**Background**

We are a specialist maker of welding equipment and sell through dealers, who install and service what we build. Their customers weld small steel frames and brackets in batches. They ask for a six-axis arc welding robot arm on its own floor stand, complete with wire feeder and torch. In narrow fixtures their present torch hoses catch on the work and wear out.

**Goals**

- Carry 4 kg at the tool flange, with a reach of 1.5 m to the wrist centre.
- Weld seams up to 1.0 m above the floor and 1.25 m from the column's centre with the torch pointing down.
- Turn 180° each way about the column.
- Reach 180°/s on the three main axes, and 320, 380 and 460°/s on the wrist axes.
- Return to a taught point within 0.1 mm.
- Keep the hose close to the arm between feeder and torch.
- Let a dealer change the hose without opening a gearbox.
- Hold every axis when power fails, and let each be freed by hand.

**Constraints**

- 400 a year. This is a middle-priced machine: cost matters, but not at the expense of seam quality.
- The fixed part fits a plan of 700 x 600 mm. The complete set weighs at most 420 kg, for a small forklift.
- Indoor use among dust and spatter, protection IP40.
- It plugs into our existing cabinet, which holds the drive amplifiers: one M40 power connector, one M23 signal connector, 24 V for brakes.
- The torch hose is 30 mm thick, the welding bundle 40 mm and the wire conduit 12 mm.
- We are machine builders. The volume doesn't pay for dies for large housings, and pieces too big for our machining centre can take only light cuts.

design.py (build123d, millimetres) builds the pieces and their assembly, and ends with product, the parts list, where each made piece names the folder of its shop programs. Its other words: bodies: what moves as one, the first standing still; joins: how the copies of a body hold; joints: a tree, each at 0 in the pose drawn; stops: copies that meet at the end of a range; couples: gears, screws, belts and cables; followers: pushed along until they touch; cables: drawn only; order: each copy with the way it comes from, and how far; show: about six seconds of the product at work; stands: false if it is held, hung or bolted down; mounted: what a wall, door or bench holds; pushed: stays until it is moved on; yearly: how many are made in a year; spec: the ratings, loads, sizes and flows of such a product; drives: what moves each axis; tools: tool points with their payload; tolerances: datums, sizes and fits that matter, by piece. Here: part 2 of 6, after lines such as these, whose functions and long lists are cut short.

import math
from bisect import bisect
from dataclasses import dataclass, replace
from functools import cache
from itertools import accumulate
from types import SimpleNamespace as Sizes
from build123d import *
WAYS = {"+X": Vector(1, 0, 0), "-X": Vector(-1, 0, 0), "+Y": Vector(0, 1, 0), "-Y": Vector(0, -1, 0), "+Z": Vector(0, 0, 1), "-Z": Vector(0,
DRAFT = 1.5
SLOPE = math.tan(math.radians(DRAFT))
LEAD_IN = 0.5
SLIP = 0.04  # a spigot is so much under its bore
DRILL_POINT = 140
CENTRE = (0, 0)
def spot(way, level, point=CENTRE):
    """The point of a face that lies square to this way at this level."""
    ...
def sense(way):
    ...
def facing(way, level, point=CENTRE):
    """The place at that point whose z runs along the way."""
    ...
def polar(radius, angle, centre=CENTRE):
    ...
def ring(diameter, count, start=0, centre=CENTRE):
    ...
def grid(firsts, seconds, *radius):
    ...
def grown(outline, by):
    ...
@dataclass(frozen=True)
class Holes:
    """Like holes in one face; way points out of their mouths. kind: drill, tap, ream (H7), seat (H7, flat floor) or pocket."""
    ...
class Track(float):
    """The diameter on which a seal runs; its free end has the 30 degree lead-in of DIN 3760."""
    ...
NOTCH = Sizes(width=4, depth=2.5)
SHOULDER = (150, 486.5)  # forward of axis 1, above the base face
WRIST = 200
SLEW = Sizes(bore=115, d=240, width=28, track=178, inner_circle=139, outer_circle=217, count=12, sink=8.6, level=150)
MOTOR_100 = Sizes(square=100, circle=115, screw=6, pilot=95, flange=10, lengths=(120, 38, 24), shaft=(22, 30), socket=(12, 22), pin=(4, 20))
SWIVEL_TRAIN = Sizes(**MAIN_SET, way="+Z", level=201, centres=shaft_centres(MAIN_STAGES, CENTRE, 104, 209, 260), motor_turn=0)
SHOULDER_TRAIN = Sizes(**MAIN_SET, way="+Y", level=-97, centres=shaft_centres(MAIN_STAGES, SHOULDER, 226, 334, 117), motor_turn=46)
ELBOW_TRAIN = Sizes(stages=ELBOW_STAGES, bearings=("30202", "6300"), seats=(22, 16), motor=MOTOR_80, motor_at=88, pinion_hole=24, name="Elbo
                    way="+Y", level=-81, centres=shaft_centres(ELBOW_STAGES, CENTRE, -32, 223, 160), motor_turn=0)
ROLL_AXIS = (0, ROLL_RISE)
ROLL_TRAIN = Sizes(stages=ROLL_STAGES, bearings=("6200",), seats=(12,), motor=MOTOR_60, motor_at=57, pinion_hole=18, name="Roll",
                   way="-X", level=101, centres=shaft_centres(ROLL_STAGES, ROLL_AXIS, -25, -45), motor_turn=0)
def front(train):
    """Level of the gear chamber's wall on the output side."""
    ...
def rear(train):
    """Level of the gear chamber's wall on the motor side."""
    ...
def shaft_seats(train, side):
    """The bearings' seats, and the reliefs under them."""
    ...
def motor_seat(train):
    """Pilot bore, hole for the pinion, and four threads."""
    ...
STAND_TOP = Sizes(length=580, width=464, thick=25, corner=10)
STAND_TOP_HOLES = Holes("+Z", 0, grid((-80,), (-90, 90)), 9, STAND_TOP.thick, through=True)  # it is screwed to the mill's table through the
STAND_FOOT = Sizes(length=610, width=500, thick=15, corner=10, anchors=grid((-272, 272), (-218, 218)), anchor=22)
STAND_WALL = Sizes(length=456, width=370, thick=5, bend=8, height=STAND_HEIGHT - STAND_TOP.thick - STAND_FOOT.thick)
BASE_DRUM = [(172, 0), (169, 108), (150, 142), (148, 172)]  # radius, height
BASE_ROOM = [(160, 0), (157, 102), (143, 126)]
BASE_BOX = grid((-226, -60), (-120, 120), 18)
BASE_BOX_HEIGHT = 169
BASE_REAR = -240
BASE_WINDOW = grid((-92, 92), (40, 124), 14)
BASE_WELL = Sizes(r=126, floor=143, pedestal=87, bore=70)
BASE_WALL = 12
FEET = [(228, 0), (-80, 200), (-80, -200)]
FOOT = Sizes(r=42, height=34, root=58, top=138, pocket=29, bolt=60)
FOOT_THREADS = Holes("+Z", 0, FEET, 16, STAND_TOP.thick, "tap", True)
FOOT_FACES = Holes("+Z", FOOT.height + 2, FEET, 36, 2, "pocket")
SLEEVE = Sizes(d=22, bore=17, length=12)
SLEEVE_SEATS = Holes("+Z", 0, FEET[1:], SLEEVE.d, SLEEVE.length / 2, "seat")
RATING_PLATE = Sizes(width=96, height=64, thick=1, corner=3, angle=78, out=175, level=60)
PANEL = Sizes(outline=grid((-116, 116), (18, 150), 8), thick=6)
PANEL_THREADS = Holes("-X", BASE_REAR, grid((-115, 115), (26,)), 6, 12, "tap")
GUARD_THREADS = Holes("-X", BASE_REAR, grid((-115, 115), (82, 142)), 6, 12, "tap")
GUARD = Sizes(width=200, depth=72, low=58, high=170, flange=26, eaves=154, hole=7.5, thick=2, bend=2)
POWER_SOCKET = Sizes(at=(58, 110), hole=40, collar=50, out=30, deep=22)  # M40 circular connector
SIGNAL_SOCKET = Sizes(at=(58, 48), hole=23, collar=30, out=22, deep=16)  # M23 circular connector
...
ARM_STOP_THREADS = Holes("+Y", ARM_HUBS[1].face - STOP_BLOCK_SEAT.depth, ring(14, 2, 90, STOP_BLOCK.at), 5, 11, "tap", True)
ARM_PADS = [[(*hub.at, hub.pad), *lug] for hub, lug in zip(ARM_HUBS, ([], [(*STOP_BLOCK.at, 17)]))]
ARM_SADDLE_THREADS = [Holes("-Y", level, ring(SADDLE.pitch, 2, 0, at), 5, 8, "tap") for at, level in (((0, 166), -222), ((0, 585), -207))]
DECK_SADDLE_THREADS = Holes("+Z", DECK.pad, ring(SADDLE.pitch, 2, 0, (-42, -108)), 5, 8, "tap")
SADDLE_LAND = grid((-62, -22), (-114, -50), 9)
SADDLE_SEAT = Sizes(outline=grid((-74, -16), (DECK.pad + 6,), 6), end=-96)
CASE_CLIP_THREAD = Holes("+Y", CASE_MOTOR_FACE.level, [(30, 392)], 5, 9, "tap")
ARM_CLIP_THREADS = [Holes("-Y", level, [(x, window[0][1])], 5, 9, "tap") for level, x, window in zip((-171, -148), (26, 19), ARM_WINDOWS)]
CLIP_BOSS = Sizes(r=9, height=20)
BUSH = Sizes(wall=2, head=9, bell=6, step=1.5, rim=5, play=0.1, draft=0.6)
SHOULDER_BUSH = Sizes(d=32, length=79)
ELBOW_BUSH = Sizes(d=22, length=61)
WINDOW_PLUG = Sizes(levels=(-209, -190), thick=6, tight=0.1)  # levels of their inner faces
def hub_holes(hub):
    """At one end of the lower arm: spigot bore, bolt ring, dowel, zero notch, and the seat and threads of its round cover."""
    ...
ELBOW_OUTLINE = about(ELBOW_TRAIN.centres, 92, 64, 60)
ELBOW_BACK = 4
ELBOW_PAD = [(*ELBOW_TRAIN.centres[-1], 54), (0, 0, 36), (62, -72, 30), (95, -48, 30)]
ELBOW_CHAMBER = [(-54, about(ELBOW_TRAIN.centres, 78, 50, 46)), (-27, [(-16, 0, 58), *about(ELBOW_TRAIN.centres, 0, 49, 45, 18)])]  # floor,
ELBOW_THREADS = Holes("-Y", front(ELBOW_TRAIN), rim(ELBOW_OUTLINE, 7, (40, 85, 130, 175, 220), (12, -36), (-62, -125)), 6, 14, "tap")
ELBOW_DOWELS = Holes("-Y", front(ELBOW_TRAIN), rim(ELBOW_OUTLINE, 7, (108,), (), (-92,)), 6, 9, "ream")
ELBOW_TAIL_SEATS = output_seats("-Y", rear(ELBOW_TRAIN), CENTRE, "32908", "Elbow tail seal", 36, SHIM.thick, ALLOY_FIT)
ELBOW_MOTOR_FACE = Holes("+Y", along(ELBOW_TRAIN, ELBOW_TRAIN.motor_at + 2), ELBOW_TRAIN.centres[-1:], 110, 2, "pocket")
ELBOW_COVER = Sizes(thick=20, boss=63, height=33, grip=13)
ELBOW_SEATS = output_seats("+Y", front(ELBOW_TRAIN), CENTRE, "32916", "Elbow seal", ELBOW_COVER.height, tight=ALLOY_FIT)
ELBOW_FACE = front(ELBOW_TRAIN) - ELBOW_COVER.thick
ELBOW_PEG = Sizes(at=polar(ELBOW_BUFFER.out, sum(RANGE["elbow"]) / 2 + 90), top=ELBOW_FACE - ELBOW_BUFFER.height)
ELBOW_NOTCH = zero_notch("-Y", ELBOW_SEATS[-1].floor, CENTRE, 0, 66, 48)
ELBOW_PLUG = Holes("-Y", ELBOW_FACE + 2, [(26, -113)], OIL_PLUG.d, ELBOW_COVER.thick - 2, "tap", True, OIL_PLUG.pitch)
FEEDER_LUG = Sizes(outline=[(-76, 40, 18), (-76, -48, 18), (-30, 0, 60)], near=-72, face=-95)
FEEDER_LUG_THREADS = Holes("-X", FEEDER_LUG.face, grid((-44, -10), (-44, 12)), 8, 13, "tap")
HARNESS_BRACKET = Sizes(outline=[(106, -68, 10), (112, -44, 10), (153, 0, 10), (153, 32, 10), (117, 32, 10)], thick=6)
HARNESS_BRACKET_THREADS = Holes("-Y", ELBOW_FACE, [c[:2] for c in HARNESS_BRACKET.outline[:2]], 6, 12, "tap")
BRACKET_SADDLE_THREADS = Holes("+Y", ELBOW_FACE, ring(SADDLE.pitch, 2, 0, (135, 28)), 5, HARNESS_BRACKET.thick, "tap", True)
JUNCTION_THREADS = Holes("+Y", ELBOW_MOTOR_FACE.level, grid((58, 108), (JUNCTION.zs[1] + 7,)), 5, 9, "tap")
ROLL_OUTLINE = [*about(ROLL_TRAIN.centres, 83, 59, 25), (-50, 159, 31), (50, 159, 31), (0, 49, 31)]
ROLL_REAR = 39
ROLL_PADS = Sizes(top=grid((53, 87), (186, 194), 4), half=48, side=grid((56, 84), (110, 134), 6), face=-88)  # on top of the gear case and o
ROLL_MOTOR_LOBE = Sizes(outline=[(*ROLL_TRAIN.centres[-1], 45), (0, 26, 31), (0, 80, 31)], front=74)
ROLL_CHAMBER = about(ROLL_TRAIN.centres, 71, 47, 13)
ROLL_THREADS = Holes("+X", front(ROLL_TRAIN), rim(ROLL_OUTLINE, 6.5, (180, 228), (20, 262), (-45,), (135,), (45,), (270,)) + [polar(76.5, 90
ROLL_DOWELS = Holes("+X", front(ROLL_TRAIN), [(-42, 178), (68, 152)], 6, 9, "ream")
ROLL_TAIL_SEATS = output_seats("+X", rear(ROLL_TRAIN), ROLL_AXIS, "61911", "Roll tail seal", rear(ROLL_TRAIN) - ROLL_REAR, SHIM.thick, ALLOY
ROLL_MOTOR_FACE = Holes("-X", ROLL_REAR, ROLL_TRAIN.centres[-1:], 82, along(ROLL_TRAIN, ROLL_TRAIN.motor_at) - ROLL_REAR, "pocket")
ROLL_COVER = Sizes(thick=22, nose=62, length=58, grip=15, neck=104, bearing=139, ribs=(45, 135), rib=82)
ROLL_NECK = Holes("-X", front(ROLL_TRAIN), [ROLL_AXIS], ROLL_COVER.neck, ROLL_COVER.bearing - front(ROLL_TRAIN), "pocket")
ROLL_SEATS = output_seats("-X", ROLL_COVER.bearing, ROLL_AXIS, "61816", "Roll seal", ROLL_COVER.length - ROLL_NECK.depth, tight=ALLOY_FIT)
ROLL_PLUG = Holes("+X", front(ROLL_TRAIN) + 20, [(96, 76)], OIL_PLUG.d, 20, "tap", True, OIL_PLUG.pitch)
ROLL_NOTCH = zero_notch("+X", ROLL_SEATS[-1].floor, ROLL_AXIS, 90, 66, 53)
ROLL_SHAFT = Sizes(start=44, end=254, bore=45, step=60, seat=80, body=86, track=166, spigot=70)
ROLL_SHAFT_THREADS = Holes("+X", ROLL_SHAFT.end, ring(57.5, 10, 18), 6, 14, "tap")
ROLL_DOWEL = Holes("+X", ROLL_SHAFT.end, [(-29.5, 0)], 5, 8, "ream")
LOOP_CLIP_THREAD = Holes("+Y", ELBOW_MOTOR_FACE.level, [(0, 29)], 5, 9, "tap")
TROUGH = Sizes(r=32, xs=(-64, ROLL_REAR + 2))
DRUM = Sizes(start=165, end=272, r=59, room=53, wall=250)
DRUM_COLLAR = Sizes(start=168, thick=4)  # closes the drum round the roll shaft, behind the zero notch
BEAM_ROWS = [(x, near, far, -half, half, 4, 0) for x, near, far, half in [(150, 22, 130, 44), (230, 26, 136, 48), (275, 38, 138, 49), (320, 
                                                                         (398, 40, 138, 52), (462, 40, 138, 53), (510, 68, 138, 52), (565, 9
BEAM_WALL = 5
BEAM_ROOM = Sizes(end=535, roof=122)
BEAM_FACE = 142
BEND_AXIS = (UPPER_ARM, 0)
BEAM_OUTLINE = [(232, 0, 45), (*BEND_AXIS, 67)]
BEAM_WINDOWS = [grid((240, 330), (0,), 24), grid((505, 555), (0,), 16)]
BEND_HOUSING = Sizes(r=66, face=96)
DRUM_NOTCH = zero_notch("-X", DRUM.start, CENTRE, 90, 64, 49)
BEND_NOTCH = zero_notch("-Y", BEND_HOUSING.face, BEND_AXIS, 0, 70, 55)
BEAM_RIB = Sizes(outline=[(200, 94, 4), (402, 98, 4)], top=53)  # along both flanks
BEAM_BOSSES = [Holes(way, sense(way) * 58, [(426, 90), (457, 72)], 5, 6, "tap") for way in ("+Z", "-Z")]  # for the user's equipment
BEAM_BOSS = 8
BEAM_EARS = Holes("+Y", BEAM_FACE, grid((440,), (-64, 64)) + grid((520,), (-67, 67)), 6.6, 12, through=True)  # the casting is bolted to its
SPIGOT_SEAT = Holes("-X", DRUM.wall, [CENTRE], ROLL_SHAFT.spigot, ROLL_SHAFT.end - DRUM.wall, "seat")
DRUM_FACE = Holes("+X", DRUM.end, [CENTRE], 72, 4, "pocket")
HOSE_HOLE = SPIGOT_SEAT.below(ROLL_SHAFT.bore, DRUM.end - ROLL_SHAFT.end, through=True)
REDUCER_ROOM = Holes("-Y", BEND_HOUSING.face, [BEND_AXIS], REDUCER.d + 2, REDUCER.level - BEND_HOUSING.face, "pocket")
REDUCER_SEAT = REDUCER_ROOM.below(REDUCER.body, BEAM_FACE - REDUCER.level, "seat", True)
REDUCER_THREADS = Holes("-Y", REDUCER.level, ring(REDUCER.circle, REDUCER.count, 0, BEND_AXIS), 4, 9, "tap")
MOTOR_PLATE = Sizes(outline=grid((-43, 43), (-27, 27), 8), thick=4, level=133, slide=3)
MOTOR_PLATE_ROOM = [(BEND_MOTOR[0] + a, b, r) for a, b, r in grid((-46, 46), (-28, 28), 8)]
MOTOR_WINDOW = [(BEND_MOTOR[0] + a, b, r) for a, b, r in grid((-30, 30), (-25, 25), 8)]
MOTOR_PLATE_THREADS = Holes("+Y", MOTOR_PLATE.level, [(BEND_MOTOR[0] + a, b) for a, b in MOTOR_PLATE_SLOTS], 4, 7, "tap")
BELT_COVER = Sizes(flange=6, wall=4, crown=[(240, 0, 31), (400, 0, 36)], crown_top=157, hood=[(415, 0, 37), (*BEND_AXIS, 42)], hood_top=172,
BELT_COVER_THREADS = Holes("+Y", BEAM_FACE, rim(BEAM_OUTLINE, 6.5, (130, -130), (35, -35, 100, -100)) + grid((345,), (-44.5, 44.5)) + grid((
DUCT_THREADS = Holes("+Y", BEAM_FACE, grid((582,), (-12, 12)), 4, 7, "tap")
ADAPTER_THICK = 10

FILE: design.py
TORCH = Sizes(mount=56, flange=76, flange_thick=5, length=48, nut=(28, 48), neck=20, straight=130, bend=22, bent=24, nozzle=(24, 56), gland=(34, 40), pilot=4, band=(26, 12))
TORCH_THREADS = Holes("+X", WRIST + ADAPTER_THICK, ring(66, 3, 90), 4, ADAPTER_THICK, "tap", True)
TORCH_DOWEL = Holes("+X", TORCH_THREADS.level, [polar(33, 270)], 4, ADAPTER_THICK, "ream", True)  # with the mount's pilot, it keeps the torch's tip in place after a change
BRACKET = Sizes(width=124, top=32, thick=3, bend=3, plate=8, rear=-440)
BRACKET_FRONT = FEEDER_LUG.face - BRACKET.plate
BRACKET_SIDE = [(BRACKET_FRONT, -100), (-310, -32), (BRACKET.rear, 0)]
BRACKET_WINDOWS = [[(-140, -62, 7)], [(-168, -24, 14), (-200, -18, 11)], [(-234, -12, 11)], [(-272, -6, 9), (-298, -3, 8)]]
BRACKET_PLATE = grid((-62, 62), (-100, 32), 6)
FEEDER = Sizes(rear=-345, front=-125, width=140, top=172, edge=18, pad=6, outlet=(44, 50), inlet=18, nipple=14, lid=146, seam=1.5)
FEEDER_THREADS = Holes("-Z", BRACKET.top + FEEDER.pad, grid((-315, -155), (-36, 36)), 6, 18, "tap", True)
FEEDER_PAD = grid((-325, -145), (-46, 46), 8)
BUNDLE, CONDUIT = 40, 12
BUNDLE_PLUG, CONDUIT_PLUG = (56, 90), (20, 50)  # diameter, length
BUNDLE_CLAMP = Sizes(at=-412, bed=BUNDLE - 1, pitch=62, screw=6, width=84, length=44, height=33, edge=5)
BUNDLE_CLAMP_THREADS = Holes("+Z", BRACKET.top - BRACKET.thick, ring(BUNDLE_CLAMP.pitch, 2, -90, (BUNDLE_CLAMP.at, 0)), BUNDLE_CLAMP.screw, 5.2, "tap", True)  # ISO 7040 lock nuts
HOSE = 30


# ---------------------------------------------------------------- sketches and features that many pieces share
def band(outline):
    """The arcs (a, b, radius, from, to) of a band round the circles, counter-clockwise."""
    turns = set()
    for a, b, r in outline:
        for c, d, s in outline:
            if math.hypot(c - a, d - b) > abs(r - s):
                turns.add(round(math.degrees(math.atan2(d - b, c - a) - math.acos((r - s) / math.hypot(c - a, d - b))) % 360, 9) % 360)
    turns, arcs = sorted(turns) or [0], []
    for start, end in zip(turns, turns[1:] + [turns[0] + 360]):
        u, v = polar(1, (start + end) / 2)
        outermost = max(outline, key=lambda c: c[0] * u + c[1] * v + c[2])
        if arcs and arcs[-1][:3] == outermost:
            start = arcs.pop()[3]
        arcs.append((*outermost, start, end))
    if len(arcs) > 1 and arcs[0][:3] == arcs[-1][:3]:
        arcs[0] = (*arcs[0][:3], arcs.pop()[3] - 360, arcs[0][4])
    first = min(range(len(arcs)), key=lambda k: outline.index(arcs[k][:3]))
    return arcs[first:] + arcs[:first]


def sketch(axis, level, outline):
    """The outline as a face square to the axis."""
    arcs = band(outline)
    if len(arcs) == 1:
        return Face(Wire.make_circle(arcs[0][2], Plane(facing("+" + axis, level, arcs[0]))))
    points = [[spot(axis, level, polar(r, t, (a, b))) for t in (start, (start + end) / 2, end)] for a, b, r, start, end in arcs]
    return Face(Wire([e for p, q in zip(points, points[1:] + points[:1]) for e in (Edge.make_three_point_arc(*p), Edge.make_line(p[2], q[0]))]))


def tiers(axis, *levels):
    """A ruled loft through (level, outline)."""
    return Solid.make_loft([sketch(axis, *level).outer_wire() for level in levels], ruled=True)


def prism(axis, outline, start, end, edge=0, draft=0):
    """The outline drawn out from start to end, where it is smaller by the draft and has its edge rounded."""
    if draft:
        solid = tiers(axis, (start, outline), (end, grown(outline, -abs(end - start) * math.tan(math.radians(draft)))))
    else:
        solid = Solid.extrude(sketch(axis, start, outline), spot(axis, end - start))
    return solid.fillet(edge, edges_at(solid, axis, end)) if edge else solid


def drafted(axis, outline, start, end, edge=0, stock=0):
    """With stock, it begins so much before its start."""
    return prism(axis, grown(outline, stock * SLOPE), start - math.copysign(stock, end - start), end, edge, DRAFT)


def edges_at(shape, axis, level):
    k = "XYZ".index(axis)
    return [e for e in shape.edges() if all(abs(tuple(e @ t)[k] - level) < 1e-4 for t in (0, 0.3, 0.6))]


def blend(axis, level, radius):
    """Rounds the feet of the bosses that stand on the face at this level."""
    floor = [f for f in faces() if len(edges_at(f, axis, level)) == len(f.edges())]
    fillet([e for f in floor for wire in f.inner_wires() for e in wire.edges()], radius)


def polygon(axis, points, start, end):
    return Solid.extrude(Face(Wire.make_polygon([spot(axis, start, p) for p in points])), spot(axis, end - start))


def block(xs, ys, zs):
    return Solid.make_box(*(max(v) - min(v) for v in (xs, ys, zs)), Plane((min(xs), min(ys), min(zs))))


def half_section(points):
    """A face through (radius, z), to be revolved about z."""
    return Face(Wire.make_polygon([(r, 0, z) for r, z in points]))


def spun(points):
    return Solid.revolve(half_section(points), 360, Axis.Z)


def hexagon(flats, start, end):
    return polygon("Z", ring(flats / math.cos(math.pi / 6), 6), start, end)


def cut(*shapes):
    add(list(shapes), mode=Mode.SUBTRACT)


def drill(*patterns):
    """Cuts these holes into the part that is being built."""
    for h in patterns:
        r, core = h.d / 2, h.drill / 2
        mouth = [(r + LEAD_IN, 0), (r, -LEAD_IN)] if h.kind in ("seat", "ream") else [(r, 0)]
        if h.through or h.kind in ("seat", "pocket"):
            end = [(0, -h.depth)]
        else:
            end = [(core, -h.depth), (core, -h.drilled)] * (h.kind != "drill") + [(0, -h.drilled - core / math.tan(math.radians(DRILL_POINT / 2)))]
        tool = spun([(0, 0), *mouth, (r, -h.depth), *end])
        cut(*(place * tool for place in h.places()))


def notch(*notches):
    cut(*(prism(n.way[1], [(*p, NOTCH.width / 2) for p in n.run], n.level + sense(n.way), n.floor) for n in notches))


def spot_faces(holes, d, depth):
    """Counterbores that end on the mouths of these holes."""
    return Holes(holes.way, holes.level + sense(holes.way) * depth, holes.points, d, depth, "pocket")


def plug_seat(threads, depth=2):
    return [spot_faces(threads, OIL_PLUG.collar + 3, depth), threads]


def contour(steps, inside=False, sharp=None):
    """Points (radius, z) of a stepped shaft or bore, given as start, (diameter, end), ...; edges are chamfered, but not at the sharp diameter."""
    start, *lands = steps
    out, points = -1 if inside else 1, []
    for k, (d, end) in enumerate(lands):
        for z, way, other in ((start, 1, k - 1), (end, -1, k + 1)):
            rise = out * (d - lands[other][0]) / 2 if 0 <= other < len(lands) else math.inf
            drop, run = d.lead_in(rise) if isinstance(d, Track) else (LEAD_IN, LEAD_IN)
            points += [(d / 2 - out * drop, z), (d / 2, z + way * run)][::way] if rise > 2.5 * LEAD_IN and d != sharp else [(d / 2, z)]
        start = end
    return [p for k, p in enumerate(points) if not k or math.dist(p, points[k - 1]) > 1e-6]


def turned(outer, inner=None):
    """Half section of a turned piece."""
    bore = contour(inner, True) if inner else [(0, outer[0]), (0, outer[-1][1])]
    return half_section(contour(outer) + bore[::-1])


def toothed(teeth, level):
    """Outline of hobbed teeth: involute flanks and rounded roots, with a gap on +x."""
    m, pressure = teeth.module, math.radians(20)
    pitch = m * teeth.count / 2
    base, root, tip = pitch * math.cos(pressure), pitch + m * (teeth.shift - 1.25), teeth.tip / 2

    def half_gap(r):
        roll = math.acos(min(1, base / r))
        tooth = (m * (math.pi / 2 + 2 * teeth.shift * math.tan(pressure)) - teeth.thinned) / (2 * pitch) + math.tan(pressure) - pressure - math.tan(roll) + roll
        return 180 / teeth.count - math.degrees(tooth)

    foot = root + 0.36 * m
    flank = [(r, half_gap(r)) for r in (foot + (tip - foot) * t for t in (0, 0.15, 0.35, 0.65, 1))]
    bottom = [flank[0], (root + 0.07 * m, 0.62 * flank[0][1])]
    edges = []
    for k in range(teeth.count):
        points = lambda some, side, k=k: [Vector(*polar(r, side * a + 360 * k / teeth.count), level) for r, a in some]
        crest = points([(tip, 180 / teeth.count)], 1)[0]
        edges += [Edge.make_spline(points(flank, -1)[::-1]), Edge.make_spline(points(bottom + [(root, 0)], -1) + points(bottom, 1)[::-1]), Edge.make_spline(points(flank, 1)),
                  Edge.make_three_point_arc(points(flank, 1)[-1], crest, points(flank, -1, k + 1)[-1])]
    return Face(Wire(edges))


def bent_section(axis, level, points, thick, radius):
    """Section of a bent sheet whose middle runs through the points."""
    with BuildSketch() as section:
        with BuildLine():
            FilletPolyline(*points, radius=radius + thick / 2)
        trace(line_width=thick)
    return Plane(spot(axis, level), x_dir=spot(axis, 0, (1, 0)), z_dir=WAYS["-Y" if axis == "Y" else "+" + axis]) * section.sketch.clean()


# ---------------------------------------------------------------- flowing bodies, lofted through rows of sizes
def section(x, y0, y1, z0, z1, n, mid, slope, side):
    """The outline across X at x: y0 to y1 wide at height mid, z0 to z1 high. n: 2 an ellipse, 3 full, 6 nearly square; (above, below) if they differ. Both halves lean in from mid by slope, the draft."""
    y, half, edges = (y0 + y1) / 2, (y1 - y0) / 2, []
    for high, power in zip((z1 - mid, z0 - mid), n if isinstance(n, tuple) else (n, n)):
        if abs(high) < 1e-6:
            edges.append(Edge.make_line((x, y1, mid), (x, y0, mid)))
            continue
        lean = min(slope * abs(high), 0.6 * half)
        turns = [k * math.pi / 400 for k in range(401)]
        rise = [abs(math.sin(t)) ** (2 / power) if 0 < k < 400 else 0 for k, t in enumerate(turns)]
        fine = [Vector(x, y + (half - lean * r) * math.copysign(abs(math.cos(t)) ** (2 / power), math.cos(t)), mid + high * r) for t, r in zip(turns, rise)]
        run = [0, *accumulate((b - a).length for a, b in zip(fine, fine[1:]))]
        spots = [(bisect(run, s := run[-1] * k / 12) - 1, s) for k in range(1, 12)]
        points = [fine[0], *(fine[i] + (fine[i + 1] - fine[i]) * ((s - run[i]) / (run[i + 1] - run[i])) for i, s in spots), fine[-1]]
        ways = [Vector(0, -lean, way * high).normalized() * (run[-1] / 12) for way in (1, -1)]
        edges.append(Edge.make_spline(points, ways, parameters=list(range(13)), scale=False))
    return Wire([edges[side < 0], Edge.make_line((x, y0, mid), (x, y1, mid))] if side else edges)


def rounded(s, depth, how):
    """Rows that close the end s over depth: a "dome", a barrel about "y" or "z" (which narrows at its tip, for draft), or "flat" with an edge of that radius."""
    x, y0, y1, z0, z1, n, mid = s
    y, out = (y0 + y1) / 2, []
    for f in (0.12, 0.2, 0.3, 0.4, 0.5, 0.6, 0.7, 0.8, 0.87, 0.93, 0.97, 0.99, 1):
        fy, fz = {"dome": (f, f), "y": (1, f), "z": (f, 1 - (1 - f) ** 4 * 1.3), "flat": (1, 1)}[how]
        edge = abs(depth) * (1 - f) * (how == "flat")
        out.append((x + depth * (1 - math.sqrt(1 - f * f)), y + (y0 - y) * fy + edge, y + (y1 - y) * fy - edge, mid + (z0 - mid) * fz + edge, mid + (z1 - mid) * fz - edge, n, mid))
    return out


def even(rows):
    """Rows at even steps, on curves that pass through the given ones and never overshoot them: a loft through uneven sections bulges."""
    flat = [(*r[:5], *(r[5] if isinstance(r[5], tuple) else (r[5], r[5])), r[6]) for r in rows]
    steps = [math.hypot(b[0] - a[0], max(abs(v - u) for u, v in zip(a[1:5], b[1:5]))) for a, b in zip(flat, flat[1:])]
    rates = [[(v - u) / h for u, v in zip(a, b)] for a, b, h in zip(flat, flat[1:], steps)]
    slopes = [rates[0], *([2 * p * q / (p + q) if p * q > 0 else 0 for p, q in zip(a, b)] for a, b in zip(rates, rates[1:])), rates[-1]]
    out, count = [], min(max(round(sum(steps) / 15), 20), 40)
    for i in range(count):
        s, k = i * sum(steps) / (count - 1), 0
        while k < len(steps) - 1 and s > steps[k]:
            s, k = s - steps[k], k + 1
        t, h = s / steps[k], steps[k]
        r = [(1 + 2 * t) * (1 - t) ** 2 * a + t * (1 - t) ** 2 * h * p + t * t * (3 - 2 * t) * b + t * t * (t - 1) * h * q for a, b, p, q in zip(flat[k], flat[k + 1], slopes[k], slopes[k + 1])]
        out.append((*r[:5], (r[5], r[6]), r[7]))
    return out


def laid(rows, wall, start, end, past):
    rows = [(*r[:5], r[5] if len(r) > 5 else 2.5, r[6] if len(r) > 6 else (r[3] + r[4]) / 2) for r in rows]
    if wall:
        slope = lambda k, i: (rows[min(k + 1, len(rows) - 1)][i] - rows[max(k - 1, 0)][i]) / (rows[min(k + 1, len(rows) - 1)][0] - rows[max(k - 1, 0)][0])
        rows = [(r[0], *(r[i] + wall * math.hypot(1, slope(k, i)) * (1 if i % 2 else -1) for i in range(1, 5)), *r[5:]) for k, r in enumerate(rows)]
    for way, how in ((1, start), (-1, end)):
        first, rest = (rows[0], rows[1:]) if way > 0 else (rows[-1], rows[-2::-1])
        first = (first[0] + way * (wall if how else -past * bool(wall)), *first[1:])
        rows = ((rounded(first, way * max(how[0] - wall, 1), how[1]) if how else [first]) + rest)[::way]
    return even(rows)


def body(rows, wall=0.0, start=None, end=None, side=0, past=1.0, draft=1.5, at=Plane.XY):
    """A smooth solid along X through rows (x, y0, y1, z0, z1, n, mid); n and mid may be left off; mid = z0 (a flat bottom) is for solid bodies with square or dome ends only.
    start, end: (depth, "dome", "y", "z" or "flat") closes that end inside the first or last x, round or with an edge radius, and the next row lies further in than depth; None cuts it square and leaves it open.
    With wall: the room inside, which runs past an open end. side: 1 or -1 gives only what lies above or below mid; a room then reaches 1 past it, so that a half shell is the one less the other. at: where X, Y and Z lie."""
    rows = [(*r[:6], r[6] - side * bool(wall)) for r in laid(rows, wall, start, end, past)]
    near = [(rows[max(k - 1, 0)], rows[min(k + 1, len(rows) - 1)]) for k in range(len(rows))]
    steep = [min(math.hypot(1, max(abs(b[1] - a[1]), abs(b[2] - a[2])) / (b[0] - a[0])), 4) for a, b in near]
    return Solid.make_loft([at * section(*r, math.tan(math.radians(draft)) * s, side) for r, s in zip(rows, steep)])


# ---------------------------------------------------------------- stand
def make_stand_top():
    with BuildPart() as plate:
        with BuildSketch():
            RectangleRounded(STAND_TOP.length, STAND_TOP.width, STAND_TOP.corner)
        extrude(amount=-STAND_TOP.thick)
        drill(FOOT_THREADS, SLEEVE_SEATS, STAND_TOP_HOLES)
    return plate.part


def make_stand_foot():
    with BuildPart() as plate:
        with BuildSketch():
            RectangleRounded(STAND_FOOT.length, STAND_FOOT.width, STAND_FOOT.corner)
            with Locations(*STAND_FOOT.anchors, CENTRE):
                Circle(STAND_FOOT.anchor / 2, mode=Mode.SUBTRACT)
        extrude(amount=STAND_FOOT.thick)
    return plate.part


def make_stand_wall():
    """Half of the column: a channel, welded to its twin."""
    w = STAND_WALL
    x, y = (w.length - w.thick) / 2, (w.width - w.thick) / 2
    with BuildPart() as wall:
        extrude(bent_section("Z", 0, [(-x, 0), (-x, -y), (x, -y), (x, 0)], w.thick, w.bend), w.height, dir=(0, 0, 1))
    return wall.part


SLEEVE_STEPS = (0, (SLEEVE.d - SLIP, SLEEVE.length - 0.5)), (0, (SLEEVE.bore, SLEEVE.length - 0.5))


def make_guide_sleeve():
    with BuildPart() as sleeve:
        revolve(turned(*SLEEVE_STEPS))
    return sleeve.part


# ---------------------------------------------------------------- base
# A casting is its skin less its room. With stock, both are as the foundry delivers them.
def base_skin(stock=0):
    with BuildPart() as skin:
        revolve(half_section([(0, -stock), (BASE_DRUM[0][0] + stock * (BASE_DRUM[0][0] - BASE_DRUM[1][0]) / BASE_DRUM[1][1], -stock), *BASE_DRUM[1:], (0, BASE_DRUM[-1][1])]))
        fillet(edges_at(skin.part, "Z", BASE_DRUM[1][1]) + edges_at(skin.part, "Z", BASE_DRUM[2][1]), 20)
        add(drafted("Z", BASE_BOX, 0, BASE_BOX_HEIGHT, 8, stock))
        add(drafted("Z", grid((BASE_REAR + 2, -200), (-118, 118), 9), 0, 162, 0, stock))  # land of the connector panel
        for x, y in FEET:  # each foot is a pad between two ribs
            out, turn = math.hypot(x, y), Rot(0, 0, math.degrees(math.atan2(y, x)))
            sole = [(out, 0, FOOT.r), (100, 0, FOOT.root)]
            ribs = tiers("Z", (-stock, grown(sole, stock / FOOT.height)), (FOOT.height, grown(sole, -1)), (FOOT.top, [(116, 0, FOOT.r - 2), (70, 0, FOOT.r + 3.75)]))
            add(turn * (ribs - prism("Z", grid((120, 300), (0,), FOOT.pocket + 4), FOOT.top + 2, FOOT_FACES.level, 5, 2)))
        add(Rot(0, 0, RATING_PLATE.angle) * drafted("Z", grid((120, RATING_PLATE.out - 8), (-50, 50), 8), 0, 102, 4, stock))
        add(drafted("Z", DOG_LAND, 150, DOG.level + stock))
        cut(drafted("Z", [(0, 0, BASE_WELL.r)], DOG.level + 1, BASE_WELL.floor, 3), block((-300, BASE_REAR - stock), (-150, 150), (-5, 200)))
        add(drafted("Z", [(0, 0, BASE_WELL.pedestal)], BASE_WELL.floor, SLEW.level + stock))
    return skin.part


def base_room(reach=0):
    """reach: how far the core runs on into the mould, and the stock on the earth boss."""
    with BuildPart() as room:
        revolve(half_section([(0, -reach), (BASE_ROOM[0][0], -reach), *BASE_ROOM[not reach:], (0, BASE_ROOM[-1][1])]))
        fillet(edges_at(room.part, "Z", BASE_ROOM[-1][1]), 8)
        add(drafted("Z", grid((-208, -100), (-106, 106), 16), 0, BASE_BOX_HEIGHT - BASE_WALL - 2, 8, reach) - Solid.make_cylinder(BASE_WELL.r + BASE_WALL, 200).translate((0, 0, BASE_ROOM[-1][1] - 2)))
        cut(drafted("Z", DOG_LAND, DOG.level, DOG.level - 28), drafted("Z", [(*BASE_EARTH.points[0], EARTH_BOSS.r)], BASE_ROOM[-1][1], BASE_EARTH.level - reach))
        add(drafted("X", BASE_WINDOW, -200, BASE_REAR - 8))
        add(drafted("Z", [(0, 0, BASE_WELL.bore / 2)], BASE_ROOM[-1][1] - 1, SLEW.level + reach + 1))
    return room.part


def make_base():
    with BuildPart() as base:
        add(base_skin())
        cut(base_room())
        drill(FOOT_FACES, FOOT_THREADS.cleared(FOOT.height), SLEEVE_SEATS.mating(), SLEW_INNER_THREADS, PANEL_THREADS, GUARD_THREADS, DOG_THREAD, DOG_POST_SEATS, BASE_EARTH)
        drill(SWIVEL_DOWELS, *LASHING_THREADS)
        notch(BASE_NOTCH)
    return base.part


def make_rating_plate():
    with BuildPart() as plate:
        with BuildSketch():
            RectangleRounded(RATING_PLATE.width, RATING_PLATE.height, RATING_PLATE.corner)
        extrude(amount=RATING_PLATE.thick)
    return plate.part


PANEL_HOLES = [PANEL_THREADS.cleared(PANEL.thick), GUARD_THREADS.cleared(PANEL.thick),
               *(Holes("+X", BASE_REAR, [s.at], s.hole + 0.2, PANEL.thick, through=True) for s in (POWER_SOCKET, SIGNAL_SOCKET)),
               Holes("+X", BASE_REAR, BRAKE_BUTTON.places, BRAKE_BUTTON.hole + 0.2, PANEL.thick, through=True)]

def make_connector_panel():
    with BuildPart() as panel:
        extrude(sketch("X", BASE_REAR, PANEL.outline), PANEL.thick, dir=(-1, 0, 0))
        drill(*PANEL_HOLES, BOARD_THREADS, PANEL_EARTH)
    return panel.part


SHELF_CORNERS = [(BASE_REAR, SHELF.near), (SHELF.end, SHELF.near), (SHELF.end, SHELF.far), (BASE_REAR, SHELF.far)]


def make_cable_shelf():
    with BuildPart() as shelf:
        with BuildSketch(Plane.XY.offset(SHELF.top)):
            Polygon(*SHELF_CORNERS, align=None)
        extrude(amount=-SHELF.thick)
        drill(CLIP_HOLE, BATTERY_THREADS)
    return shelf.part


def make_connector_guard():
    """A roof and two cheeks over the sockets and the brake buttons, open to the rear and below for the floor cables."""
    g, half = GUARD, GUARD.thick / 2
    foot, side, fold = BASE_REAR - PANEL.thick, g.width / 2 - half, g.thick + g.bend + 1
    with BuildPart() as guard:
        extrude(bent_section("X", foot - fold, [(-side, g.low), (-side, g.high - half), (side, g.high - half), (side, g.low)], g.thick, g.bend), g.depth - fold, dir=(-1, 0, 0))
        for s in (-1, 1):
            plan = [(foot - half, s * (g.width / 2 + g.flange)), (foot - half, s * side), (foot - fold, s * side)]
            extrude(bent_section("Z", g.low, plan, g.thick, g.bend), g.eaves - g.low, dir=(0, 0, 1))
        drill(replace(GUARD_THREADS.cleared(PANEL.thick + g.thick), d=g.hole))
    return guard.part


DOG_OUTLINE = [(0, 0, DOG.hub), (DOG.length, 0, DOG.nose)]
DOG_BORE = Holes("+Z", DOG.thick, [CENTRE], DOG.pivot, DOG.thick, "ream", True)


def make_stop_dog():
    with BuildPart() as dog:
        extrude(sketch("Z", 0, DOG_OUTLINE), DOG.thick, dir=(0, 0, 1))
        drill(DOG_BORE)
    return dog.part


STOP_PIN_STEPS = (-STOP_PIN.screwed, (STOP_PIN.thread, -STOP_PIN.relief[1]), (STOP_PIN.relief[0], 0), (STOP_PIN.d - SLIP, STOP_PIN.high - STOP_PIN.low))
STOP_PIN_FLATS = (38, 52)


def make_stop_pin():
    with BuildPart() as pin:
        tip, (_, relief_start), (relief, _), pin_body = STOP_PIN_STEPS
        revolve(turned((tip, (STOP_PIN.thread, 0), pin_body)))
        revolve(half_section([(relief / 2, relief_start), (STOP_PIN.d, relief_start), (STOP_PIN.d, 0), (relief / 2, 0)]), mode=Mode.SUBTRACT)
        cut(*(block((s * STOP_PIN.flats / 2, s * STOP_PIN.d), (-10, 10), STOP_PIN_FLATS) for s in (-1, 1)))
    return pin.part


# ---------------------------------------------------------------- turning housing
PAN_FACES = [spot_faces(STOP_PIN_SEAT, STOP_PIN.d + 7, 2), STOP_PIN_SEAT, plug_seat(PAN_DRAIN)[0]]
FILLER_SEAT = plug_seat(DECK_FILLER, 6)
NIPPLE_FACE = spot_faces(NIPPLE_THREAD, DECK_SINKS.d, 3)


def pan_skin(stock=0):
    with BuildPart() as skin:
        add(drafted("Z", DECK_OUTLINE, DECK.level, PAN.belly, 16, stock))
        add(drafted("Z", grown(DECK_OUTLINE[:1], -2), PAN.step + 10, PAN.low - stock))
        add(drafted("Z", PAN.sump, PAN.step, PAN.low - stock))
        add(drafted("Z", [(*STOP_PIN.at, STOP_PIN.boss), (*polar(120, STOP_ANGLE), 34)], DECK.level, PAN_FACES[0].level, 0, stock))
    return skin.part


def pan_room(reach=0):
    with BuildPart() as room:
        add(drafted("Z", grown(DECK_OUTLINE, 1 - DECK.wall), DECK.level, PAN.step, 3, reach))
        add(drafted("Z", grown(PAN.well, -2), PAN.step + 1, front(SWIVEL_TRAIN)))
        add(drafted("Z", PAN.well[1:], PAN.step + 1, front(SWIVEL_TRAIN)))
    return room.part


def make_swivel_pan():
    """The neck: it stands on the slewing bearing and holds the oil and the lower bearings of train 1."""
    with BuildPart() as pan:
        add(pan_skin())
        cut(pan_room())
        drill(SLEW_SEAT, SWIVEL_SEAL_SEAT, SWIVEL_SEAL_LIP, *shaft_seats(SWIVEL_TRAIN, "front"), SLEW_OUTER_THREADS, DECK_THREADS, DECK_DOWELS, STOP_PIN_THREAD,
              *PAN_FACES, PAN_DRAIN, PAN_RELIEF, NECK_DRAIN)
        notch(PAN_NOTCH)
    return pan.part


def housing_skin(stock=0):
    face, far = front(SHOULDER_TRAIN), 290

    def ridged(low, high, lean):
        """Between two levels that close in on both sides of the parting; the lower one only as cast."""
        side = lambda s: [(DECK.parting + s * far, low + far * lean), (DECK.parting + s * far, high - far * SLOPE * 0.7)]
        return polygon("X", [(DECK.parting, low), *side(1), (DECK.parting, high), *side(-1)[::-1]], -far, far)

    lean = SLOPE * 0.7 * bool(stock)
    with BuildPart() as skin:
        add(prism("Z", DECK_OUTLINE, 250, 330) & ridged(DECK.level - stock / 5 - far * lean, DECK.top, lean))
        for land, top in ((HOOD_LAND, DECK.pad + 5), (SADDLE_LAND, DECK.pad + 3)):
            add(prism("Z", land, DECK.top - 14, top + 1, draft=3) & ridged(DECK.level, top, 0))
        widest = grown(CASE_OUTLINE, (DECK.parting - face) * SLOPE)
        add(tiers("Y", (face - stock, grown(CASE_OUTLINE, -stock * SLOPE)), (DECK.parting, widest), (CASE_BACK.level, CASE_BACK.outline)))
        add(drafted("Y", CASE_BACK.pad, CASE_BACK.level - 12, CASE_MOTOR_FACE.level))
        add(tiers("Y", *((y, grid(xs, (DECK.level + 8, 326), 4)) for y, *xs in CASE_FOOT)))
        for x, run in CASE_RIBS:
            add(tiers("Y", (CASE_BACK.level - 4, grid((x,), (294, 336), 8)), (run, grid((x,), (292, 296), 5))))
    return skin.part


def stepped_room(face, levels, reach):
    """A gear chamber that opens toward -y."""
    with BuildPart() as room:
        for k, (floor, outline) in enumerate(levels):
            start = levels[k - 1][0] if k else face
            lead = 0 if k else reach
            add(drafted("Y", grown(outline, lead * SLOPE - 0.5 * bool(k)), start - lead, floor))
    return room.part


def housing_room(reach=0):
    return stepped_room(front(SHOULDER_TRAIN), CASE_CHAMBER, reach)


COVER_ROOM = grown(SHOULDER_COVER.outline, 2)


def make_turning_housing():
    """One casting: the lid of train 1, with the case of train 2 standing on it."""
    with BuildPart() as housing:
        add(housing_skin())
        cut(housing_room(), block((-300, 300), (-300, 300), (250, DECK.level)))
        cut(prism("Y", COVER_ROOM, front(SHOULDER_TRAIN), -160), block((-300, HOOD.land_edge), (-300, 300), (DECK.pad, DECK.pad + 8)))
        cut(prism("Y", SADDLE_SEAT.outline, SADDLE_SEAT.end, -160))
        drill(*shaft_seats(SWIVEL_TRAIN, "rear"), *motor_seat(SWIVEL_TRAIN), TUBE_SEAL_SEAT, TUBE_ROOM, HARNESS_HOLE, GROMMET_GROOVE, DECK_SINKS, DECK_THREADS.cleared(DECK_GRIP),
              DECK_DOWELS.mating(), HOOD_THREADS, DECK_SADDLE_THREADS, *FILLER_SEAT, NIPPLE_FACE, NIPPLE_THREAD)
        drill(*shaft_seats(SHOULDER_TRAIN, "rear"), CASE_MOTOR_FACE, *motor_seat(SHOULDER_TRAIN), *CASE_TAIL_SEATS, CASE_THREADS, CASE_DOWELS, CASE_CLIP_THREAD)
    return housing.part


GROMMET_OUTLINE = [(0, 0, (GROMMET_GROOVE.d + GROMMET.tight) / 2)]
GROMMET_HOLES = [[(*polar(r, angle), (d + GROMMET.play) / 2) for r in (GROMMET.slot if d == SIGNAL_TRUNK else [HARNESS_CIRCLE / 2])] for d, angle in HARNESS.values()]
GROMMET_SLITS = [[(*polar(r, angle), GROMMET.slit / 2) for r in (HARNESS_CIRCLE / 2, GROMMET_GROOVE.d / 2 + 1)] for _, angle in HARNESS.values()]


def make_harness_grommet():
    with BuildPart() as grommet:
        extrude(sketch("Z", GROMMET_GROOVE.floor, GROMMET_OUTLINE), GROMMET.thick, dir=(0, 0, 1))
        cut(*(prism("Z", hole, GROMMET_GROOVE.floor, GROMMET_GROOVE.level) for hole in GROMMET_HOLES + GROMMET_SLITS))
    return grommet.part


def shoulder_cover_skin(stock=0):
    face = front(SHOULDER_TRAIN)
    with BuildPart() as skin:
        add(drafted("Y", SHOULDER_COVER.outline, face, face - SHOULDER_COVER.thick, 5, stock))
        for r, height in SHOULDER_COVER.boss:
            add(drafted("Y", [(*SHOULDER, r)], face - 10, face - height, 5))
        for height in (SHOULDER_COVER.thick, SHOULDER_COVER.boss[0][1]):
            blend("Y", face - height, 4)
        add([drafted("Y", [(*p, SHOULDER_BUFFER.boss)], face - 10, SHOULDER_POST_SEATS.level - stock) for p in SHOULDER_POST_SEATS.points])
    return skin.part


SHOULDER_COVER_HOLES = CASE_THREADS.cleared(SHOULDER_COVER.grip)
SHOULDER_COVER_SINKS = spot_faces(SHOULDER_COVER_HOLES, 15, 8)


def make_shoulder_cover():
    with BuildPart() as cover:
        add(shoulder_cover_skin())
        drill(*SHOULDER_SEATS, *shaft_seats(SHOULDER_TRAIN, "front"), SHOULDER_COVER_HOLES, SHOULDER_COVER_SINKS, CASE_DOWELS.mating(),
              SHOULDER_POST_SEATS, *plug_seat(SHOULDER_PLUGS))
        notch(SHOULDER_NOTCH)
    return cover.part


def hood_skin(stock=0):
    with BuildPart() as skin:
        add(prism("Z", grown(HOOD.outline, stock * 0.02), DECK.pad - stock, HOOD.top, HOOD.edge, 1.1))
        for x, y in HOOD_THREADS.points:
            add(drafted("Z", [(x, y, 11), (x, y * 0.7, 16)], DECK.pad - stock, DECK.pad + HOOD.ear))
        add(drafted("Z", [HOOD.cap], HOOD.top - 1, HOOD.top + HOOD.cap_height, 2))
    return skin.part


def hood_room(reach=0):
    return prism("Z", grown(HOOD.outline, reach * 0.02 - HOOD.wall), DECK.pad - reach, HOOD.top - HOOD.wall, HOOD.edge - HOOD.wall, 1.1)


def plug_levels(motor):
    """Where the power and the resolver plug stand on a motor's side, from its flange."""
    stator, brake, resolver = motor.lengths
    return stator + brake / 2, stator + brake + resolver / 2


HOOD_HOLES = Holes("+Y", HOOD.outline[1][1] + HOOD.outline[1][2], [(SWIVEL_TRAIN.centres[-1][0], DECK.pad + z) for z in plug_levels(MOTOR_100)], 24, 12, through=True)


def make_motor_hood():
    with BuildPart() as hood:
        add(hood_skin())
        cut(hood_room())
        drill(HOOD_THREADS.cleared(HOOD.ear), HOOD_HOLES)
    return hood.part


# ---------------------------------------------------------------- lower arm
def lower_arm_skin(stock=0):
    with BuildPart() as skin:
        add(body(ARM_ROWS, **ARM_ENDS))
        add([drafted("Y", [(*p, ARM_BOSS)], holes.level + 18, holes.level - stock) for holes in ARM_BOSSES for p in holes.points])
        fillet(skin.edges(Select.NEW), 2.5)
        for hub, pad in zip(ARM_HUBS, ARM_PADS):
            add(drafted("Y", pad, hub.face - 18, hub.face + stock))
        for holes in ARM_SADDLE_THREADS:
            add(drafted("Y", [(*p, ARM_BOSS) for p in holes.points], holes.level + 14, holes.level - stock))
        add(tiers("Y", *((y, grown(FLANK_PAD.outline, -abs(y - ARM_PARTING) * SLOPE)) for y in sorted((*FLANK_PAD.sides, ARM_PARTING)))))
    return skin.part


def lower_arm_room():
    with BuildPart() as room:
        add(body(ARM_ROWS, ARM_WALL, **ARM_ENDS))
        for hub, inward in zip(ARM_HUBS, (90, -90)):  # the bolting flange, and the ring that takes the cover's screws, which is wider where the cover lies deep
            cut(drafted("Y", [(*hub.at, hub.opening / 2 + 6)], hub.face, hub_holes(hub).opening.floor - 2))
            cut(drafted("Y", [(*p, hub.cover / 2 + 2) for p in (hub.at, polar(ARM_WALL, inward, hub.at))], hub.seat - 10, hub.seat + 15))
        for holes in ARM_BOSSES:
            cut(*(drafted("Y", [(*p, ARM_BOSS - 1)], holes.level, holes.level + 22) for p in holes.points))
        for holes in ARM_SADDLE_THREADS:
            cut(drafted("Y", [(*p, ARM_BOSS - 2) for p in holes.points], holes.level, holes.level + 17))
        add([drafted("Y", window, ARM_PARTING - 3, -222) for window in ARM_WINDOWS])
        cut(*(drafted("Y", [(*h.points[0], CLIP_BOSS.r)], h.level + CLIP_BOSS.height, h.level) for h in ARM_CLIP_THREADS))
    return room.part


def make_lower_arm():
    with BuildPart() as arm:
        add(lower_arm_skin())
        cut(lower_arm_room())
        for hub in ARM_HUBS:
            h = hub_holes(hub)
            drill(h.spigot, h.recess, h.opening, h.passage, h.bolts.cleared(hub.grip), h.cover, h.dowel)
            notch(h.notch)
        cut(prism("Y", STOP_BLOCK_SEAT.outline, ARM_STOP_THREADS.level, ARM_HUBS[1].face))
        drill(*ARM_BOSSES, *ARM_SADDLE_THREADS, *ARM_CLIP_THREADS, ARM_STOP_THREADS)
    return arm.part


def cable_bush(b):
    """Its step lies on the gear's end, at z = 0."""
    r, lip = (b.d - BUSH.play) / 2, BUSH.head - BUSH.wall
    taper = math.tan(math.radians(BUSH.draft))
    tip = r - b.length * taper
    with BuildPart() as bush:
        revolve(half_section([(tip - BUSH.wall, -b.length), (tip, -b.length), (r, 0), (r + BUSH.step, 0), (r + BUSH.step + lip * taper, lip),
                              (r + BUSH.rim, lip), (r + BUSH.rim, BUSH.head), (tip - BUSH.wall + (b.length + BUSH.head) * taper, BUSH.head)]))
        fillet(min(edges_at(bush.part, "Z", lip), key=lambda edge: edge.radius), BUSH.wall)
        fillet(bush.faces().sort_by(Axis.Z)[-1].inner_wires()[0].edges(), BUSH.bell)
    return bush.part


def make_shoulder_bush():
    return cable_bush(SHOULDER_BUSH)


def make_elbow_bush():
    return cable_bush(ELBOW_BUSH)


def trunk_collar(b):
    """Slit to its rim, it is laid round the power trunk and pushed into the bush, as far as the bush's step at z = 0."""
    g, r = GROMMET, (b.d - BUSH.play + GROMMET.tight) / 2 - BUSH.wall
    with BuildPart() as collar:
        add(prism("Z", [(0, 0, r)], -g.thick, 0))
        cut(*(prism("Z", hole, -g.thick, 0) for hole in ([(0, 0, (POWER_TRUNK + g.play) / 2)], [(a, 0, g.slit / 2) for a in (0, r + 1)])))
    return collar.part


def make_shoulder_trunk_collar():
    return trunk_collar(SHOULDER_BUSH)


def make_elbow_trunk_collar():
    return trunk_collar(ELBOW_BUSH)


def window_plug(k):
    """A little wider than its window, which narrows outward."""
    start = WINDOW_PLUG.levels[k]
    with BuildPart() as plug:
        add(prism("Y", grown(ARM_WINDOWS[k], WINDOW_PLUG.tight - (ARM_PARTING - 3 - start) * SLOPE), start, start - WINDOW_PLUG.thick))
    return plug.part


def make_lower_window_plug():
    return window_plug(0)


def make_upper_window_plug():
    return window_plug(1)


def make_plug_collar():
    """Fills the motor hood's hole round a plug."""
    return flat_ring(PLUG.d + 2 * SLIP, HOOD_HOLES.d + GROMMET.tight, HOOD.wall)


def make_drum_collar():
    return flat_ring(SPIGOT_SEAT.d, 2 * DRUM.room, DRUM_COLLAR.thick)


STOP_BLOCK_HOLES = ARM_STOP_THREADS.cleared(STOP_BLOCK.grip)
STOP_BLOCK_SINKS = spot_faces(STOP_BLOCK_HOLES, 9, STOP_BLOCK.height - STOP_BLOCK.grip)


def make_stop_block():
    with BuildPart() as stop:
        extrude(sketch("Y", ARM_STOP_THREADS.level, STOP_BLOCK_OUTLINE), STOP_BLOCK.height, dir=(0, 1, 0))
        drill(STOP_BLOCK_SINKS, STOP_BLOCK_HOLES)
    return stop.part


def arm_cover(hub, *holes):
    with BuildPart() as cover:
        extrude(sketch("Y", hub.seat, [(*hub.at, hub.cover / 2)]), ARM_COVER_THICK, dir=(0, -1, 0))
        drill(hub_holes(hub).cover.cleared(ARM_COVER_THICK), *holes)
    return cover.part


def make_shoulder_cap():
    return arm_cover(ARM_HUBS[0])


def make_elbow_cap():
    return arm_cover(ARM_HUBS[1], CAP_PLUG_HOLE)


# ---------------------------------------------------------------- elbow housing
def loop_trough():
    return prism("X", [(*ROLL_AXIS, TROUGH.r)], *TROUGH.xs)


def elbow_skin(stock=0):
    face, far = front(ELBOW_TRAIN), 160

    def ridged(outline, start, end, lean):
        """Drawn out along x, with ends that close in on both sides of the parting."""
        plan = [(start, 0), (start + far * SLOPE, far), (end - far * lean, far), (end, 0), (end - far * lean, -far), (start + far * SLOPE, -far)]
        return prism("X", outline, start - 1, end + 1) & polygon("Z", plan, -50, 250)

    lean = SLOPE * bool(stock)
    widest = grown(ELBOW_OUTLINE, -face * SLOPE)
    with BuildPart() as skin:
        add(tiers("Y", (face - stock, grown(ELBOW_OUTLINE, -stock * SLOPE)), (0, widest), (ELBOW_BACK, grown(widest, -ELBOW_BACK))))
        cut(loop_trough())
        add(tiers("Y", (FEEDER_LUG.near, grown(FEEDER_LUG.outline, 3)), (0, grown(FEEDER_LUG.outline, 5)), (ELBOW_BACK - 1, grown(FEEDER_LUG.outline, 3))))
        add(tiers("Y", *((y, grown(ELBOW_PAD, -abs(y) * SLOPE)) for y in (-12, 0, ELBOW_MOTOR_FACE.level))))
        add(ridged(ROLL_OUTLINE, ROLL_REAR, front(ROLL_TRAIN) + stock + 100 * lean, lean))
        add(ridged(ROLL_MOTOR_LOBE.outline, ROLL_REAR, ROLL_MOTOR_LOBE.front, SLOPE))
        add(tiers("Y", *((y, grown(ROLL_PADS.top, -abs(y) * SLOPE)) for y in (-ROLL_PADS.half, 0, ROLL_PADS.half))))
        add(drafted("Y", ROLL_PADS.side, ROLL_PADS.face + 10, ROLL_PADS.face, 2))
    return skin.part


def elbow_room(reach=0):
    return stepped_room(front(ELBOW_TRAIN), ELBOW_CHAMBER, reach)


def roll_room(reach=0):
    return drafted("X", ROLL_CHAMBER, front(ROLL_TRAIN), rear(ROLL_TRAIN), 2, reach)


def make_elbow_housing():
    """One casting with the chambers of trains 3 and 4."""
    with BuildPart() as housing:
        add(elbow_skin())
        cut(elbow_room(), roll_room(), prism("X", grown(ROLL_OUTLINE, 1), front(ROLL_TRAIN), 150), block((-120, FEEDER_LUG.face), (-100, 20), (-100, 100)))
        drill(*shaft_seats(ELBOW_TRAIN, "rear"), ELBOW_MOTOR_FACE, *motor_seat(ELBOW_TRAIN), *ELBOW_TAIL_SEATS, ELBOW_THREADS, ELBOW_DOWELS, JUNCTION_THREADS, LOOP_CLIP_THREAD, FEEDER_LUG_THREADS)
        drill(*shaft_seats(ROLL_TRAIN, "rear"), ROLL_MOTOR_FACE, *motor_seat(ROLL_TRAIN), *ROLL_TAIL_SEATS, ROLL_THREADS, ROLL_DOWELS)
    return housing.part


def elbow_cover_skin(stock=0):
    face = front(ELBOW_TRAIN)
    with BuildPart() as skin:
        add(drafted("Y", ELBOW_OUTLINE, face, ELBOW_FACE, 2, stock))
        add(drafted("Y", [(0, 0, ELBOW_COVER.boss)], ELBOW_FACE + 1, face - ELBOW_COVER.height, 3))
        blend("Y", ELBOW_FACE, 2.5)
        add(prism("Y", [(*ELBOW_PEG.at, (ELBOW_BUFFER.bore + stock) / 2)], ELBOW_FACE + 1, ELBOW_PEG.top - stock, draft=DRAFT * bool(stock)))
    return skin.part


ELBOW_COVER_HOLES = ELBOW_THREADS.cleared(ELBOW_COVER.grip)
ELBOW_COVER_SINKS = spot_faces(ELBOW_COVER_HOLES, 11, 7)


def make_elbow_cover():
    with BuildPart() as cover:
        add(elbow_cover_skin())
        drill(*ELBOW_SEATS, *shaft_seats(ELBOW_TRAIN, "front"), ELBOW_COVER_HOLES, ELBOW_COVER_SINKS, ELBOW_DOWELS.mating(),
              HARNESS_BRACKET_THREADS, *plug_seat(ELBOW_PLUG))
        notch(ELBOW_NOTCH)
    return cover.part

def roll_cover_skin(stock=0):
    face = front(ROLL_TRAIN)
    with BuildPart() as skin:
        add(drafted("X", ROLL_OUTLINE, face, face + ROLL_COVER.thick, 4, stock))
        add(prism("X", [(*ROLL_AXIS, ROLL_COVER.nose + 1)], face + 10, face + ROLL_COVER.length, 2, 4))
        blend("X", face + ROLL_COVER.thick, 6)
        for angle in ROLL_COVER.ribs:
            rib = lambda out, r: [(*polar(radius, angle, ROLL_AXIS), r) for radius in (ROLL_COVER.neck / 2, out)]
            add(tiers("X", (face + ROLL_COVER.thick - 1, rib(ROLL_COVER.rib, 4)), (face + ROLL_COVER.length - 8, rib(ROLL_COVER.nose - 2, 3))))
    return skin.part


ROLL_COVER_HOLES = ROLL_THREADS.cleared(ROLL_COVER.grip)
ROLL_COVER_SINKS = spot_faces(ROLL_COVER_HOLES, 10, 7)


def make_roll_cover():
    with BuildPart() as cover:
        add(roll_cover_skin())
        drill(ROLL_NECK, *ROLL_SEATS, *shaft_seats(ROLL_TRAIN, "front"), ROLL_COVER_HOLES, ROLL_COVER_SINKS, ROLL_DOWELS.mating(),
              *plug_seat(ROLL_PLUG))
        notch(ROLL_NOTCH)
    return cover.part


def make_harness_bracket():
    with BuildPart() as bracket:
        extrude(sketch("Y", ELBOW_FACE, HARNESS_BRACKET.outline), HARNESS_BRACKET.thick, dir=(0, -1, 0))
        drill(HARNESS_BRACKET_THREADS.cleared(HARNESS_BRACKET.thick), BRACKET_SADDLE_THREADS)
    return bracket.part


# ---------------------------------------------------------------- upper arm and wrist
def upper_arm_skin(stock=0):
    ridge = 1.5 * bool(stock)  # as cast, flat faces rise to the parting
    with BuildPart() as skin:
        add(body(BEAM_ROWS, start=(36, "dome")))
        add(facing("+X", 0) * spun([(0, BEAM_ROWS[0][0]), (DRUM.r, BEAM_ROWS[0][0]), (DRUM.r - 3, DRUM.end - 10), (DRUM.r - 9, DRUM.end - 2), (0, DRUM.end)]))
        cut(polygon("Y", [(DRUM.start - stock, -70), (DRUM.start - stock - ridge, 0), (DRUM.start - stock, 70), (100, 70), (100, -70)], -70, 170))
        land = tiers("Y", (104, grown(BEAM_OUTLINE, -22)), (128, BEAM_OUTLINE), (BEAM_FACE + 8, BEAM_OUTLINE))
        add(land & polygon("X", [(90, -70), (BEAM_FACE + stock, -70), (BEAM_FACE + stock + ridge, 0), (BEAM_FACE + stock, 70), (90, 70)], 100, 800))
        add(facing("+Y", 0, BEND_AXIS) * spun([(0, BEND_HOUSING.face - stock - ridge), (BEND_HOUSING.r - 2, BEND_HOUSING.face - stock), (BEND_HOUSING.r, 135), (0, 135)]))
        for holes in BEAM_BOSSES:
            up = sense(holes.way)
            add(drafted("Z", BEAM_RIB.outline, up * 40, up * BEAM_RIB.top, 2))
            add([drafted("Z", [(*p, BEAM_BOSS)], up * 40, holes.level, 2) for p in holes.points])
        for x, z in BEAM_EARS.points:
            ear = lambda half, lean: grid((x - half, x + half), (BEAM_EARS.floor + 2 + lean, BEAM_FACE + 1 - lean), 2)
            add(tiers("Z", (math.copysign(36, z), ear(16, -0.3)), (z + math.copysign(7, z), ear(5, 0.5))))
    return skin.part


def upper_arm_room(reach=0):
    with BuildPart() as room:
        add(body(BEAM_ROWS, BEAM_WALL, start=(36, "dome")))
        cut(polygon("X", [(BEAM_ROOM.roof - 2, -70), (BEAM_ROOM.roof, 0), (BEAM_ROOM.roof - 2, 70), (160, 70), (160, -70)], 100, 800))
        cut(polygon("Y", [(BEAM_ROOM.end - 8, -70), (BEAM_ROOM.end, 0), (BEAM_ROOM.end - 8, 70), (800, 70), (800, -70)], 0, 170), block((100, DRUM.start + BEAM_WALL), (0, 170), (-70, 70)))
        add(facing("+X", 0) * spun([(0, DRUM.start - reach - 2), (DRUM.room, DRUM.start - reach - 0.5), (DRUM.room - 2, DRUM.wall - 7), (DRUM.room - 6, DRUM.wall - 3), (0, DRUM.wall - 1.5)]))
        add([prism("Y", window, BEAM_ROOM.roof - 8, BEAM_FACE + 1 + reach) for window in (*BEAM_WINDOWS, MOTOR_WINDOW)])
    return room.part


SPIGOT_FACE = spot_faces(SPIGOT_SEAT, 78, 4)


def make_upper_arm():
    """A drum round the roll shaft, a hollow beam beside the hose, and the bend housing."""
    with BuildPart() as arm:
        add(upper_arm_skin())
        cut(upper_arm_room())
        cut(prism("Y", MOTOR_PLATE_ROOM, MOTOR_PLATE.level, BEAM_FACE + 1), block((100, 800), (BEAM_FACE, BEAM_FACE + 10), (-90, 90)))
        drill(SPIGOT_FACE, SPIGOT_SEAT, HOSE_HOLE, DRUM_FACE, ROLL_SHAFT_THREADS.cleared(DRUM_FACE.floor - ROLL_SHAFT.end),
              REDUCER_ROOM, REDUCER_SEAT, REDUCER_THREADS, MOTOR_PLATE_THREADS, BELT_COVER_THREADS, ROLL_DOWEL.mating(), DUCT_THREADS, *BEAM_BOSSES, BEAM_EARS)
        notch(DRUM_NOTCH, BEND_NOTCH)
    return arm.part


def belt_cover_domes(inset, start):
    c = BELT_COVER
    return [drafted("Y", grown(outline, (BEAM_FACE - start) * SLOPE - inset), start, top - inset, edge - inset)
            for outline, top, edge in ((c.crown, c.crown_top, 8), (c.hood, c.hood_top, 10), ([(*BEND_AXIS, c.cap)], c.cap_top, 10))]
